Can you take on the air shroud for the new four-socket 2U server? It's the baffle that lies over the main board just behind the fans, so that their air goes through the processor heat sinks and between the memory modules, not over them. We'll build 20,000 a year and I'd like it at about €8 each, tooling aside. Keep it under 0.8 kg, UL 94 V-0 and good for 70 °C. Technicians lift it straight out by hand, no tools, under 30 N, without catching a module. A 30 N press while seating it may move it 2 mm at most.

Heat is four processors at 205 W and 48 modules at 3.5 W. The fans give 69 l/s at up to 35 °C, and no lane should warm by more than 15 K. The cards behind the left memory need some fresh air too, and so does the 100 g memory-backup battery, which rides on the shroud. It has a flat underside and a nose 25 mm wide and 6 thick. At the other end is an ear with an M3 clearance hole 117 from the nose tip and a 3.2 locating hole 9.5 before that, both 3.5 off centre.

Fixed sizes in mm, from the board top, the centreline and the line behind the fans: heat sinks 80 wide, 108 long, 67 high, centred 101 either side, 88 and 236 back. Modules 4 thick, 9.3 apart, 34 high, two deep: 12 across in the middle, 6 centred 174 out on each side. Chassis walls 431 apart, lid 76 up. Each wall has notches 3 deep with floors 73 up, centred 22.5, 103, 219 and 284 back, 17, 25, 25 and 18 long. The board has bare pads, 4 wide and 20 long, 56.5 and 145.5 either side, at 38, 162 and 286 back; touch it nowhere else. The lid latch hangs down to 66 in the middle, 30 wide, to 34 back. Cables run along both walls, up to 30 high. Cards start 355 back.

## Design

**What the air and the hands ask for**

The heat is 4 × 205 + 48 × 3.5 = 988 W. With air at 1.15 kg/m³, a 15 K rise needs 988 / (1.15 × 1005 × 15) = 57 l/s. The fans give 69 l/s, so little may go astray. The handling cases are a 30 N press while seating, a screwdriver on the battery screw, and the shroud carried by its sides with its lower edges passing close to the modules.

**Five lanes under one deck**

1. *One flat deck with three sunken bays.* A plain flat cover would leave 73 − 34 = 39 mm free above the modules, more than their own height, and the air would take that way. So the deck lies at 75 mm, 1 mm under the lid, and a bay drops 36 mm over each group of modules. The bay floors' undersides are at 37 mm, 3 mm above the modules. Ramps from 23.5 to 76.5 mm back press the air down.

2. *Two tunnels between the bays.* Each is 85.6 mm clear under its roof and takes two heat sinks in line. That leaves 3.1 mm beside each sink at its top toward the middle, and 2.6 mm toward the side. The rear processor gets air that the front one has warmed.

3. *Tunnel walls that run down to the board.* If they stopped at the bay floors, a gap 37 mm high would let air spill sideways out of the fins. Four dividers close it from 28 to 296 mm back, past both sinks. They stay 2 mm off the board except at three feet each, which stand on the twelve bare pads.

4. *Ribs over the sinks.* The roofs' undersides are 6 mm above the sinks. Six cross ribs, 6 mm deep, sit before, between and behind the sinks in each tunnel. They end level with the sink tops, so they close the gap and mask no fin. They also stiffen the shroud while it is carried.

**Fresh air for the battery and the cards**

5. *Windows in the ramps.* Nine windows, two, five and two, each 16 mm wide and about 6 mm high to the flow, pass air over the bay floors before it is heated. That is 9 × 16 × 6 = 864 mm², about 3% of the 430 × 75 mm front.

6. *A cover on the left bay only.* Its air must reach the cards behind. Left open, the 1 mm gap under the lid would leak along two sides of 234 mm, 470 mm² in all, against 190 mm² of window feeding the bay. A 0.5 mm polycarbonate film closes it. Moulding the roof in place would need a slide almost 300 mm long, and a second moulding would need a second tool. The film needs only a cutting die, which suits the €8 aim. Four posts back its middle.

**Going in without touching a module**

7. *Eight tabs and eight guides.* The tabs reach 434 mm across and lie in the wall notches, which locate the shroud front to back. Under each tab a guide goes down to 31 mm, 1 mm above the cables, with a lead-in over its last 5 mm. The guides reach full width in the walls when the shroud is still 37 mm up, 3 mm before the feet of an unbent shroud come level with the module tops. Side play is then 0.8 mm. The outer feet pass the nearest modules at 3.2 mm when centred, 2.4 mm with the play used up; the inner feet at 2.8 and 2.0 mm.

8. *No latch.* The lid keeps the shroud down, so there is nothing to release.

9. *A pocket for the lid latch*, 36 mm wide, 39 long and 12 deep, leaves 3 mm under the latch.

**Holding the battery**

10. The battery lies on ribs in the centre bay. Its nose goes under a lip with 6.5 mm of height for its 6 mm, a 3 mm pin locates the ear, and one M3 screw clamps it. The screw goes into a brass insert, because the battery will be changed and a thread cut in plastic wears. The boss is 8 mm across with a hole 6 mm deep; the 5 mm screw cannot bottom in it, even without the battery.

**Why one moulding, and what it asks of the shape**

11. *Injection-moulded PC-ABS, V-0 grade, 2 mm wall.* A thermoformed sheet has a single skin, but here floor and divider branch from the same wall, so it would need glued-on strips. Folded 1 mm aluminium would come to about 0.7 kg and pass on mass, but it needs the same joints and puts bare metal over a live board. At 20,000 a year one tool pays for itself and removes that labour. A 3 mm wall would add some 0.2 kg and use up the whole limit.

12. *Draft.* Walls have 1°, ribs 0.5°. The dividers taper from 1.7 mm under the floors to 1.0 mm at the feet; with 1° on each face they would end at 0.4 mm. Where the mould halves shut on each other at open ends, the faces lean 3° so that the steel doesn't gall.

13. *Ribs on the floors* are 1.4 mm at the root, 0.7 of the wall, to limit sink marks.

14. *Openings instead of slides.* The room under the battery lip is open through the floor, so the core forms it from below. Only the left bay's outlet, under its bar and bridge, needs a slide.

**Making**

- Shroud: one-cavity mould, two valve-gated hot-runner drops, one slide.
- Bay cover: plain black PC film, cut on a steel-rule die.
- Cover tape: 0.15 mm double-sided PET tape, cut as a frame with its liners. It lies on the ledge only, so no glue faces the air.
- Bought: M3 × 4 heat-set brass insert; M3 × 5 ISO 7045 zinc-plated steel screw with a nylon locking patch against the fans' shaking.

**Assembly**

1. Set the insert hot into its boss from above.
2. Drive in the screw. It comes out again when the battery is fitted.
3. Stick the tape frame to the film.
4. With the tape's widest side to the back, press the film into its 0.65 mm recess, where it lies flush. The opening behind it stays clear.
5. In the server, after heat sinks and modules: lower the shroud until feet and tabs land, then close the lid.

**Check against the brief**

- Mass under 0.8 kg: met, 0.6 kg.
- Lift under 30 N, no tools: met by weight, (0.6 + 0.1) × 9.81 = 7 N with the battery; the side gaps should add little friction.
- 15 K in every lane: probably missed by about 1 K in the tunnels. By free section I estimate they get 44 l/s, so 820 / (1.15 × 1005 × 0.044) = 16 K. The whole stream warms by 12 K. The outlets of the middle and right memory lanes, with the slots in the floors above them, must be narrowed until the tunnels get 48 l/s, which gives 820 / (1.15 × 1005 × 0.048) = 14.8 K; by how much has to be worked out, as it may cost the fans some flow. The true split, and how much the narrowed lanes then warm, are to be tested with the real heat sinks.
- 2 mm at most under 30 N: to be tested. I estimate 1.5 mm at a roof's far edge and 1.1 mm on the centre floor, which has 3 mm to the modules.
- No module caught: to be tested with the battery on. Carried by its sides, the shroud sags, and I estimate that the outer dividers swing 1.6 mm without the battery. With its 100 g the swing is about 1.6 × (1 + 1.5 × 0.1 / 0.6) = 2.0 mm, as weight in the middle counts some 1.5 times. This is the tightest point. Centred on their pads, the outer feet would have only 1.9 mm, so they stand 0.5 mm nearer the sinks and have 2.4 mm. The sag also lowers these feet, 70 mm in from the sides and 73 mm below the roofs, by about 70 × 2.0 / 73 = 1.9 mm. Guides that ended at 34 mm would centre the shroud that much too late; ending at 31 mm, they do it 3 − 1.9 = 1.1 mm before these feet reach the modules. The inner feet, 158 mm in, hang at most 158 × 2.0 / 73 = 4.3 mm lower and come level 1.3 mm before the guides' full width. The lead-in then adds 1.0 mm to the play, which makes 1.8 mm of their 2.8 mm.
- V-0 and 70 °C: V-0 grades are specified for shroud and film. The rating at the 1 mm feet, the tape and the lasting temperature are to be confirmed.
- Fresh air for battery and cards: to be tested. The windows feed it, but the slot at the left bay's far end lets some memory air mix in.
- Cards at 355 mm: met, the shroud ends at 320 mm.
- Notches, pads, lid, latch and cables: met. Each tab is 1 mm shorter than its notch. The feet, 13.5 mm long and 1 mm thick where they touch the board, keep at least 1 mm inside the edges of their 20 × 4 mm pads, against 0.5 mm of play each way once seated. The gaps to lid, latch and cables are 1, 3 and 1 mm.
- €8: not costed; the piece price has to be worked out from quotes before release. One moulding, one slide and a die-cut cover serve it.

Trade-offs I accept: narrow gaps do the sealing, with no gasket, so some air leaks past the sinks. The thin feet are the weakest part in compression; I estimate that one buckles near 95 N, to be tested. The pocket crowds the centre memory pointers, which stand up to 2.3 mm off their modules.

To the buyer: the model that follows still has the wide memory outlets. They must be narrowed before I release it, since without that the processors' air gets too warm.

design.py (build123d, millimetres) builds the pieces and their assembly, and ends with product, the parts list, where each made piece names the folder of its shop programs. Its other words: joins: how the copies of a body hold; order: each copy with the way it comes from, and how far; part_of: the larger machine; yearly: how many are made in a year; spec: the ratings, loads, sizes and flows of such a product; tools: tool points with their payload.

FILE: design.py
"""Air shroud of a four-socket 2U rack server. The air runs along +y, from the fans at y = 0."""
from math import atan2, radians, sin, tan

from build123d import *


# Moulding
WALL, RIB = 2, 1.4
DRAFT, RIB_DRAFT = 1, 0.5
SHUT_DRAFT = 3  # at the open ends of bays, pocket and hood, where the mould's halves shut on each other
ROOT_R = 0.5  # where the walls meet the deck's underside
PAST = 10  # what runs out at an open end is drawn this much longer

# The server round it, with its main board at z = 0 and 431 between its walls
DIMM_TOP = 34  # DDR4 DIMMs (133.35 x 31.25) in their sockets, 6, 12 and 6 across at an even 9.3
SINK_Y, SINK_TOP = (88, 236), 67  # two heat sinks of 80 x 108 in each tunnel

WIDTH, DEPTH = 430, 320
DECK = 75  # under the lid of a 2U chassis, with the floors 3 over the DIMMs
ROOF = DECK - WALL
TAB_OUT, TAB_R = 2, 1
TABS = [(22.5, 16), (103, 24), (219, 24), (284, 17)]  # y, length
GUIDE_ROOT, GUIDE_LEAD = 1.6, 4  # under each tab
GUIDE_FULL, GUIDE_BOTTOM = DIMM_TOP + 3, DECK - 44  # at full width 3 early, as the shroud sags while it is carried

# Bays over the rows of DIMMs, and tunnels over the heat sinks between them
CENTRE_BAY, RIGHT_BAY = (-56, 56), (145.5, 203)
LEFT_BAY = (-RIGHT_BAY[1], -RIGHT_BAY[0])
BAYS, OPEN_BAYS, SIDE_BAYS = [LEFT_BAY, CENTRE_BAY, RIGHT_BAY], [CENTRE_BAY, RIGHT_BAY], [LEFT_BAY, RIGHT_BAY]
TUNNELS = [(LEFT_BAY[1], CENTRE_BAY[0]), (CENTRE_BAY[1], RIGHT_BAY[0])]
FLOOR = DECK - 36
UNDER = FLOOR - WALL
RAMP_TOP, RAMP_FOOT = 23.5, 76.5
WINDOW_W, WINDOW_Y, WINDOW_PITCH = 16, (47, 59.5), 20.3
WINDOWS = [2, 5, 2]  # in each ramp
SLOT_Y, LEFT_SLOT_END = (287, 305), 310
SILL_Y, SILL_TOP = 304.5, FLOOR + 4
STEP_Y = (143, 177.5)
SIDE_RIB_Y, HOLDER_RIB_Y, MID_RIB_Y = 104.5, 164.5, 223.5
RIB_TOP, RIB_LOW, NOTCH_X = FLOOR + 8, FLOOR + 6, 36
PORT_X, PORT_Y = (154, 164.5), (241, 253)  # opening in the right floor

# Walls below the bays
FIN_BOTTOM, FIN_R = DECK - 41, 3

# Dividers between heat sinks and DIMMs. They stand on bare pads of the board, beside the outer ends
# of the sinks and between the two, and clear its tracks elsewhere
DIVIDER_ROOT, DIVIDER_GAP = 2.6, 2
FOOT_Y, FOOT_L = (38, 162, 286), 16

# Low ribs under each tunnel's roof, clear of the heat sinks' faces: they close the gap over
# the sinks, and keep the dividers in line while the shroud is carried by its sides
SEAL_Y = (20, 30, 146, 178, 294, 304)
SEAL_ROOT = 1.2

# Pocket in the near strip
POCKET_W, POCKET_L, POCKET_FLOOR = 36, 39, DECK - 12
POCKET_RIM, POCKET_CORNER = 1.5, 5

RAIL_X = 14.3
HOOD_W, HOOD_Y, HOOD_TOP = 30.6, (157, 162.5), FLOOR + 14.5
WEB_Y, WEB_TOP = (201, 254), FLOOR + 3
SEAT_X, SEAT_TOP = -5.5, RIB_LOW  # level with the rails and the cross ribs, on which the battery lies
BOSS_X, BOSS_Y, BOSS_D = 3.5, 277, 8
PIN_Y, PIN_D, PIN_TOP = 267.5, 3, SEAT_TOP + 2.5
INSERT_D, INSERT_L = 4, 4  # M3 heat-set insert, drawn at the size of its hole
INSERT_LEAD, INSERT_ROOM = 0.3, 2  # the hole's chamfer, and its room for the melt under the insert
SCREW_D, HEAD_D, HEAD_H, HEAD_R = 3, 5.6, 2.4, 1.4  # ISO 7045 M3
SCREW_L = 5
CROSS_L, CROSS_W, CROSS_DEEP = 3, 0.7, 1.4  # cross recess

# Cover over the left bay
COVER_X, COVER_Y, COVER_R, COVER_PLAY = (-207, -142.5), (20.5, 263.5), 3, 0.5
COVER_T, TAPE_T = 0.5, 0.15  # film, and the frame of double-sided tape under its rim
COVER_SEAT = DECK - COVER_T - TAPE_T
OPENING_Y = (265.5, 307)  # between the cover's bar and the bridge
BAR_Y = 258  # the bar begins under the cover
TAPE_X, TAPE_Y, TAPE_R = LEFT_BAY, (RAMP_TOP, BAR_Y), 0.5  # the frame's window: no glue faces the air
POST_Y, POST_D, POST_DRAFT = (70, 117, 164, 211), 12, 3  # hollow posts that back the cover's middle

# Pointers to the memory slots and to the tabs, marks over the processors, and the field for the maker's name
MARK_DEEP, POINTER_R, TAB_MARK_R, TAB_MARK_X = 0.3, 1.3, 2.5, 211
POINTER_Y, POINTER_PITCH = 13.5, 9.3
POINTER_ROWS = [(38.5, 4), (173.5, 6)]  # middle and count, on each side
POCKET_POINTERS, POCKET_PITCH = 4, 7.8
CHIP_W, CHIP_L, CHIP_LINE, CHIP_OFF = 12, 8, 1, -2.5
FIELD_Y, FIELD_W, FIELD_L = 120.5, 48, 11.5


def lean(height, angle=DRAFT):
    return height * tan(radians(angle))


def middle(span):
    return sum(span) / 2


def about(at, width):
    return at - width / 2, at + width / 2


def inside(bay, z):
    """From wall to wall of a bay at height z."""
    return bay[0] + lean(DECK - z), bay[1] - lean(DECK - z)


def block(xs, ys, z0, z1, draft=DRAFT):
    """A block on the rectangle xs by ys at z0, which narrows toward z1."""
    with BuildPart() as part:
        with BuildSketch():
            Rectangle(abs(xs[1] - xs[0]), abs(ys[1] - ys[0]))
        extrude(amount=abs(z1 - z0), taper=draft)
    return Plane((middle(xs), middle(ys), z0), x_dir=(1, 0, 0), z_dir=(0, 0, z1 - z0)) * part.part


def end_face(y, z, inward, up=1):
    """The plane of an open end through (y, z). The piece lies toward inward, and grows longer toward up."""
    return Plane((0, y, z), z_dir=(0, inward, up * lean(1, SHUT_DRAFT)))


def far_end():
    return end_face(DEPTH, DECK, -1)


def hood_mouth():
    return end_face(HOOD_Y[1], UNDER, -1, up=-1)


def rib(xs, ys, top):
    return block(xs, ys, FLOOR, top, RIB_DRAFT)


def profiled(front, side, radius=0):
    """The solid with the outlines front (x, z) and side (y, z); the side's lowest corners may be rounded."""
    with BuildPart() as part:
        with BuildSketch(Plane.YZ) as outline:
            Polygon(*side, align=None)
            if radius:
                fillet(outline.vertices().group_by(Axis.Y)[0], radius)
        extrude(amount=WIDTH, both=True)
        with BuildSketch(Plane.XZ):
            Polygon(*front, align=None)
        extrude(amount=2 * DEPTH, both=True, mode=Mode.INTERSECT)
    return part.part


def bay_section(bay, top, skin=0):
    """The corners (x, z) of a bay's room up to top, or with skin of its outside."""
    bottom = FLOOR - skin
    (a, b), (c, d) = inside(bay, top), inside(bay, bottom)
    return [(a - skin, top), (c - skin, bottom), (d + skin, bottom), (b + skin, top)]


def trough(bay, skin=0, end=DEPTH + PAST):
    """A bay's room, down the ramp and along the floor, or with skin its outside."""
    slope, bottom = atan2(DECK - FLOOR, RAMP_FOOT - RAMP_TOP), FLOOR - skin
    ramp = [(RAMP_TOP - skin / sin(slope), DECK), (RAMP_FOOT - skin * tan(slope / 2), bottom)]
    return profiled(bay_section(bay, DECK, skin), [*ramp, (end - lean(DECK - bottom), bottom), (end, DECK)])


def blade(edge, out, root, side):
    """A bay's wall carried on down to the outline side (y, z): flush with its outside (toward out), thinning from root."""
    upper, knee = (edge + out * (WALL - lean(DECK - z)) for z in (ROOF, UNDER))
    back = upper - out * root
    tip = [(back + out * lean(ROOF, RIB_DRAFT), 0), (knee - out * lean(UNDER, RIB_DRAFT), 0)]
    return profiled([(knee, UNDER), (upper, ROOF), (back, ROOF), *tip], side, FIN_R)


def divider_outline():
    """The corners (y, z) of a divider with its feet."""
    foot = [(-FOOT_L / 2 - DIVIDER_GAP, DIVIDER_GAP), (-FOOT_L / 2, 0), (FOOT_L / 2, 0), (FOOT_L / 2 + DIVIDER_GAP, DIVIDER_GAP)]
    edge = [(at + y, z) for at in FOOT_Y for y, z in foot]
    return [(edge[0][0] - lean(ROOF), ROOF), *edge, (edge[-1][0] + lean(ROOF), ROOF)]


def guide(edge, out, y):
    """Centres the shroud on the chassis wall before the dividers reach the DIMMs, carries a tab,
    and shuts the gap beside the outer wall; cables pass below it."""
    root, rim = edge + out * WALL / 2, out * WIDTH / 2
    heel = rim - out * lean(GUIDE_FULL, RIB_DRAFT)
    tip = [(rim - out * GUIDE_LEAD, GUIDE_BOTTOM), (root + out * lean(FIN_BOTTOM - GUIDE_BOTTOM, RIB_DRAFT), GUIDE_BOTTOM)]
    front = [(root, ROOF), (rim, ROOF), (heel, ROOF - GUIDE_FULL), *tip, (root, FIN_BOTTOM)]
    (a, b), thin = about(y, GUIDE_ROOT), lean(ROOF - GUIDE_BOTTOM, RIB_DRAFT)
    return profiled(front, [(a, ROOF), (a + thin, GUIDE_BOTTOM), (b - thin, GUIDE_BOTTOM), (b, ROOF)])


def seal(tunnel, y):
    """A rib from wall to wall under a tunnel's roof, down to the heat sinks' tops."""
    return block((tunnel[0] + WALL / 2, tunnel[1] - WALL / 2), about(y, SEAL_ROOT), ROOF, SINK_TOP, RIB_DRAFT)


def posts(skin=0):
    """The posts under the cover, or with skin their hollows."""
    height, radius = COVER_SEAT - skin - UNDER, POST_D / 2 - skin
    cone = Cone(radius + lean(height, POST_DRAFT), radius, height, align=(Align.CENTER, Align.CENTER, Align.MIN), mode=Mode.PRIVATE)
    return [Pos(middle(LEFT_BAY), y, UNDER) * cone for y in POST_Y]


def raised_floors(skin=0):
    """The steps in the side floors and the sills behind the slots, or with skin the hollows under them."""
    stretches = [(bay, *STEP_Y, RIB_TOP) for bay in SIDE_BAYS] + [(bay, SILL_Y, DEPTH + 2 * PAST, SILL_TOP) for bay in OPEN_BAYS]
    return [block(inside(bay, UNDER) if skin else bay, (y0 + skin, y1 - skin), UNDER, top - skin) for bay, y0, y1, top in stretches]


def slots():
    """The slots across the far ends of the open bays."""
    return [block(inside(bay, RIB_TOP), SLOT_Y, RIB_TOP, UNDER) for bay in OPEN_BAYS]


def pocket_room():
    return block(about(0, POCKET_W), (-PAST, POCKET_L), DECK, POCKET_FLOOR)


def pocket_corners():
    """What is cut off the pocket's two near corners, under the deck."""
    with BuildPart() as corners:
        with BuildSketch(Plane.XY.offset(POCKET_FLOOR - WALL)):
            x, c = (POCKET_W + WALL) / 2, POCKET_CORNER
            Polygon((x - 2 * c, -c), (x + 2 * c, -c), (x + 2 * c, c), (x, c), align=None)
            mirror(about=Plane.YZ)
        extrude(amount=DECK - POCKET_FLOOR, taper=SHUT_DRAFT)
    return corners.part


def hood_room():
    # The room under the holder's lip is open through the floor
    return block(about(0, HOOD_W - 2 * WALL), (HOOD_Y[0] + WALL, HOOD_Y[1]), UNDER, HOOD_TOP - WALL).split(hood_mouth())


def outlet_room(end=DEPTH + PAST):
    """The left bay under its bar and bridge, widening toward the far end."""
    with BuildPart() as room:
        with BuildSketch():
            Polygon(*bay_section(LEFT_BAY, ROOF), align=None)
            offset(amount=lean(end - DEPTH, RIB_DRAFT), kind=Kind.INTERSECTION)
        extrude(amount=end - BAR_Y + WALL, taper=RIB_DRAFT)
    return Plane.XZ.offset(-end) * room.part


def opening():
    return block(LEFT_BAY, OPENING_Y, DECK, ROOF - WALL)


def cover_outline(play=0):
    with BuildSketch() as outline, Locations((middle(COVER_X), middle(COVER_Y))):
        RectangleRounded(COVER_X[1] - COVER_X[0] + 2 * play, COVER_Y[1] - COVER_Y[0] + 2 * play, COVER_R + play)
    return outline.sketch


def chip_mark():
    with BuildSketch() as mark:
        Polygon((CHIP_W / 2, 0), (0, CHIP_L / 2), (-CHIP_W / 2, 0), (0, -CHIP_L / 2))
        offset(amount=-CHIP_LINE, mode=Mode.SUBTRACT)
    return mark.sketch


def make_shroud():
    walls = [(edge, out) for bay in BAYS for edge, out in zip(bay, (-1, 1))]
    end = DEPTH + PAST
    with BuildPart() as shroud:
        # Deck with its tabs
        with BuildSketch(Plane.XY.offset(ROOF)):
            Rectangle(WIDTH, end, align=(Align.CENTER, Align.MIN))
            for y, length in TABS:
                with Locations((0, y)):
                    RectangleRounded(WIDTH + 2 * TAB_OUT, length, TAB_R)
        extrude(amount=WALL)

        # Three troughs; their walls run on as fins, and those of the tunnels as dividers
        add([trough(bay, WALL) for bay in BAYS])
        fin = [(0, ROOF), (lean(ROOF - FIN_BOTTOM), FIN_BOTTOM), (end, FIN_BOTTOM), (end, ROOF)]
        add([blade(edge, out, WALL, fin) for edge, out in walls])
        roots = shroud.edges().filter_by(Axis.Y).filter_by_position(Axis.Z, ROOF, ROOF + ROOT_R).filter_by(lambda e: e.length > DEPTH)
        fillet(roots, ROOT_R)
        add([blade(edge, out, DIVIDER_ROOT, divider_outline()) for edge, out in walls[1:-1]])
        add([guide(edge, out, y) for edge, out in (walls[0], walls[-1]) for y, _ in TABS])
        add([seal(tunnel, y) for tunnel in TUNNELS for y in SEAL_Y])
        add(block(about(0, POCKET_W + 2 * WALL), (0, POCKET_L + WALL), DECK, POCKET_FLOOR - WALL))

        # Rooms of the bays; the left one keeps its posts, a bar and a bridge, and has the cover's seat
        add([*map(trough, OPEN_BAYS), trough(LEFT_BAY, end=BAR_Y) - posts(), outlet_room(), opening()], mode=Mode.SUBTRACT)
        with BuildSketch(Plane.XY.offset(DECK)):
            add(cover_outline(COVER_PLAY))
        extrude(amount=COVER_SEAT - DECK, mode=Mode.SUBTRACT)

        # Pocket: its rim over the ramp, its room, its cut corners
        rim = POCKET_RIM + lean(DECK - POCKET_FLOOR)
        add(block(about(0, POCKET_W + 2 * rim), (RAMP_TOP - WALL, POCKET_L + rim), POCKET_FLOOR, DECK))
        add(pocket_room(), mode=Mode.SUBTRACT)
        add(pocket_corners(), mode=Mode.SUBTRACT)

        # Cross ribs; those of the centre bay are lower in the middle, and each slot takes half of the two at its edges
        side_ribs = [about(y, RIB) for y in (SIDE_RIB_Y, MID_RIB_Y)]
        slot_ribs = [about(y, 2 * RIB) for y in SLOT_Y]
        centre_ribs = [about(y, RIB) for y in (HOLDER_RIB_Y, MID_RIB_Y)] + slot_ribs
        add([rib(LEFT_BAY, ys, RIB_TOP) for ys in side_ribs])
        add([rib(RIGHT_BAY, ys, RIB_TOP) for ys in side_ribs + slot_ribs])
        add([rib(CENTRE_BAY, ys, RIB_LOW) for ys in centre_ribs])
        add([rib((side * NOTCH_X, edge), ys, RIB_TOP) for edge, side in zip(CENTRE_BAY, (-1, 1)) for ys in centre_ribs])

        # Steps and sills; they and the posts are hollow underneath
        add(raised_floors())
        add(raised_floors(WALL) + posts(WALL), mode=Mode.SUBTRACT)

        # Battery holder: rails, webs, the hood with its lip, and the ribbed seat with boss and pin
        add([rib(about(x, RIB), (middle(HOOD_Y), SLOT_Y[0]), RIB_LOW) for x in (-RAIL_X, RAIL_X)])
        add([rib((-RAIL_X, RAIL_X), about(y, RIB), WEB_TOP) for y in WEB_Y])
        add(block(about(0, HOOD_W), HOOD_Y, UNDER, HOOD_TOP).split(hood_mouth()))
        add(hood_room(), mode=Mode.SUBTRACT)
        add(rib(about(SEAT_X, RIB), (PIN_Y - RIB / 2, SLOT_Y[0]), SEAT_TOP))
        add([rib((SEAT_X, RAIL_X), about(y, RIB), SEAT_TOP) for y in (PIN_Y, BOSS_Y)])
        for y, d, top in ((BOSS_Y, BOSS_D, SEAT_TOP), (PIN_Y, PIN_D, PIN_TOP)):
            with BuildSketch(Plane.XY.offset(FLOOR)), Locations((BOSS_X, y)):
                Circle(d / 2)
            extrude(amount=top - FLOOR, taper=DRAFT)
        with Locations((BOSS_X, BOSS_Y, SEAT_TOP)):
            CounterSinkHole(INSERT_D / 2, INSERT_D / 2 + INSERT_LEAD, INSERT_L + INSERT_ROOM, 90)

        # Windows in the ramps, slots and the port in the floors
        for bay, count in zip(BAYS, WINDOWS):
            window = block(about(middle(bay), WINDOW_W), WINDOW_Y, FLOOR, DECK, RIB_DRAFT)
            with GridLocations(WINDOW_PITCH, 0, count, 1):
                add(window, mode=Mode.SUBTRACT)
        left_slot = block(inside(LEFT_BAY, UNDER), (SLOT_Y[0], LEFT_SLOT_END), UNDER, RIB_TOP)
        add([*slots(), left_slot, block(PORT_X, PORT_Y, UNDER, FLOOR)], mode=Mode.SUBTRACT)

        # Pointers, processor marks and the name's field
        with BuildSketch(Plane.XY.offset(DECK)):
            for x, count in POINTER_ROWS:
                with Locations((x, POINTER_Y)), GridLocations(POINTER_PITCH, 0, count, 1):
                    RegularPolygon(POINTER_R, 3, rotation=90)
            with Locations(*[(TAB_MARK_X, y) for y, _ in TABS]):
                RegularPolygon(TAB_MARK_R, 3)
            mirror(about=Plane.YZ)
            with Locations(*[(middle(tunnel) + CHIP_OFF, y) for tunnel in TUNNELS for y in SINK_Y]):
                add(chip_mark())
        with BuildSketch(Plane.XY.offset(FLOOR)), Locations((0, FIELD_Y)):
            Rectangle(FIELD_W, FIELD_L)
        with BuildSketch(Plane.XY.offset(POCKET_FLOOR)):
            with Locations((0, POINTER_Y)), GridLocations(POCKET_PITCH, 0, POCKET_POINTERS, 1):
                RegularPolygon(POINTER_R, 3, rotation=90)
        extrude(amount=-MARK_DEEP, mode=Mode.SUBTRACT)

        # The far end, with its draft
        split(bisect_by=far_end())
    return shroud.part


def make_cover():
    with BuildPart() as cover:
        with BuildSketch():
            add(cover_outline())
        extrude(amount=COVER_T)
    return cover.part


def make_tape():
    with BuildPart() as tape:
        with BuildSketch():
            add(cover_outline())
            with Locations((middle(TAPE_X), middle(TAPE_Y))):
                RectangleRounded(TAPE_X[1] - TAPE_X[0], TAPE_Y[1] - TAPE_Y[0], TAPE_R, mode=Mode.SUBTRACT)
        extrude(amount=TAPE_T)
    return tape.part


def make_insert():
    with BuildPart() as insert:
        Cylinder(INSERT_D / 2, INSERT_L, align=(Align.CENTER, Align.CENTER, Align.MAX))
        Hole(SCREW_D / 2)
    return insert.part


def make_screw():
    with BuildPart() as screw:
        Cylinder(HEAD_D / 2, HEAD_H, align=(Align.CENTER, Align.CENTER, Align.MIN))
        fillet(screw.edges().sort_by(Axis.Z)[-1], HEAD_R)
        Cylinder(SCREW_D / 2, SCREW_L, align=(Align.CENTER, Align.CENTER, Align.MAX))
        with BuildSketch(Plane.XY.offset(HEAD_H)):
            Rectangle(CROSS_L, CROSS_W)
            Rectangle(CROSS_W, CROSS_L)
        extrude(amount=-CROSS_DEEP, mode=Mode.SUBTRACT)
    return screw.part


if __name__ == "__main__":
    assembly = Compound(children=[
        Location() * make_shroud(),  # Shroud-1
        Location((0, 0, COVER_SEAT)) * make_tape(),  # Cover tape-1
        Location((0, 0, DECK - COVER_T)) * make_cover(),  # Bay cover-1
        Location((BOSS_X, BOSS_Y, SEAT_TOP)) * make_insert(),  # Insert-1
        Location((BOSS_X, BOSS_Y, SEAT_TOP)) * make_screw(),  # Holder screw-1
    ])

product = {
    "name": "Air shroud for a four-socket 2U server",
    "yearly": 20000,
    "part_of": "2U rack server",
    "pieces": {
        "Shroud": {"folder": "shroud", "material": "PC-ABS V0", "finish": "#3c3c41 plastic"},
        "Bay cover": {"folder": "bay_cover", "material": "PC V0", "finish": "#333335 plastic"},
        "Cover tape": {"folder": "cover_tape", "material": "PET", "finish": "clear"},  # acrylic adhesive on both faces
        "Insert": {"bought": f"INSERT M{SCREW_D}x{INSERT_L}", "finish": "brass"},
        # It has a nylon locking patch against the fans' shaking, which its name leaves out
        "Holder screw": {"bought": f"ISO7045 M{SCREW_D}x{SCREW_L}", "finish": "zinc steel"},
    },
    "joins": [
        ["Cover tape-1", "Shroud-1", "glue"],
        ["Bay cover-1", "Cover tape-1", "glue"],
        ["Insert-1", "Shroud-1", "press"],  # set in hot: its knurl, 0.4 over the hole, melts into the boss
    ],
    "order": [
        {"put": ["Shroud-1"]},
        {"put": ["Insert-1"], "from": [0, 0, 1], "travel": DECK},
        {"put": ["Holder screw-1"], "from": [0, 0, 1], "travel": DECK},
        {"group": "cover", "steps": [{"put": ["Bay cover-1"]}, {"put": ["Cover tape-1"], "from": [0, 0, -1], "travel": 10}]},
        {"put": ["@cover"], "from": [0, 0, 1], "travel": 10},
    ],
    "spec": {
        "size": [WIDTH + 2 * TAB_OUT, DEPTH, DECK],
        "grams": 600,
        "mates": [],
        # It has no latch: the server's lid keeps it down
        "swap": {"pull": [0, 0, 1], "grip": "Shroud-1", "tools": False},
        # Four processors of 205 W and 48 DIMMs of 3.5 W. The server's fans give 69 l/s, of which the tunnels take nearly two thirds
        "air": {"in": [0, -1, 0], "watts": 990, "rise": 15, "inlet": 35, "m_s": 2.2},
        # A hand presses it home, and a screwdriver bears on the holder; the feet take both to the board
        "loads": [{"on": "Shroud-1", "newtons": 30, "way": [0, 0, -1], "at": [middle(TUNNELS[1]), DEPTH / 2, DECK]},
                  {"on": "Shroud-1", "newtons": 30, "way": [0, 0, -1], "at": [BOSS_X, BOSS_Y, SEAT_TOP]}],
    },
}
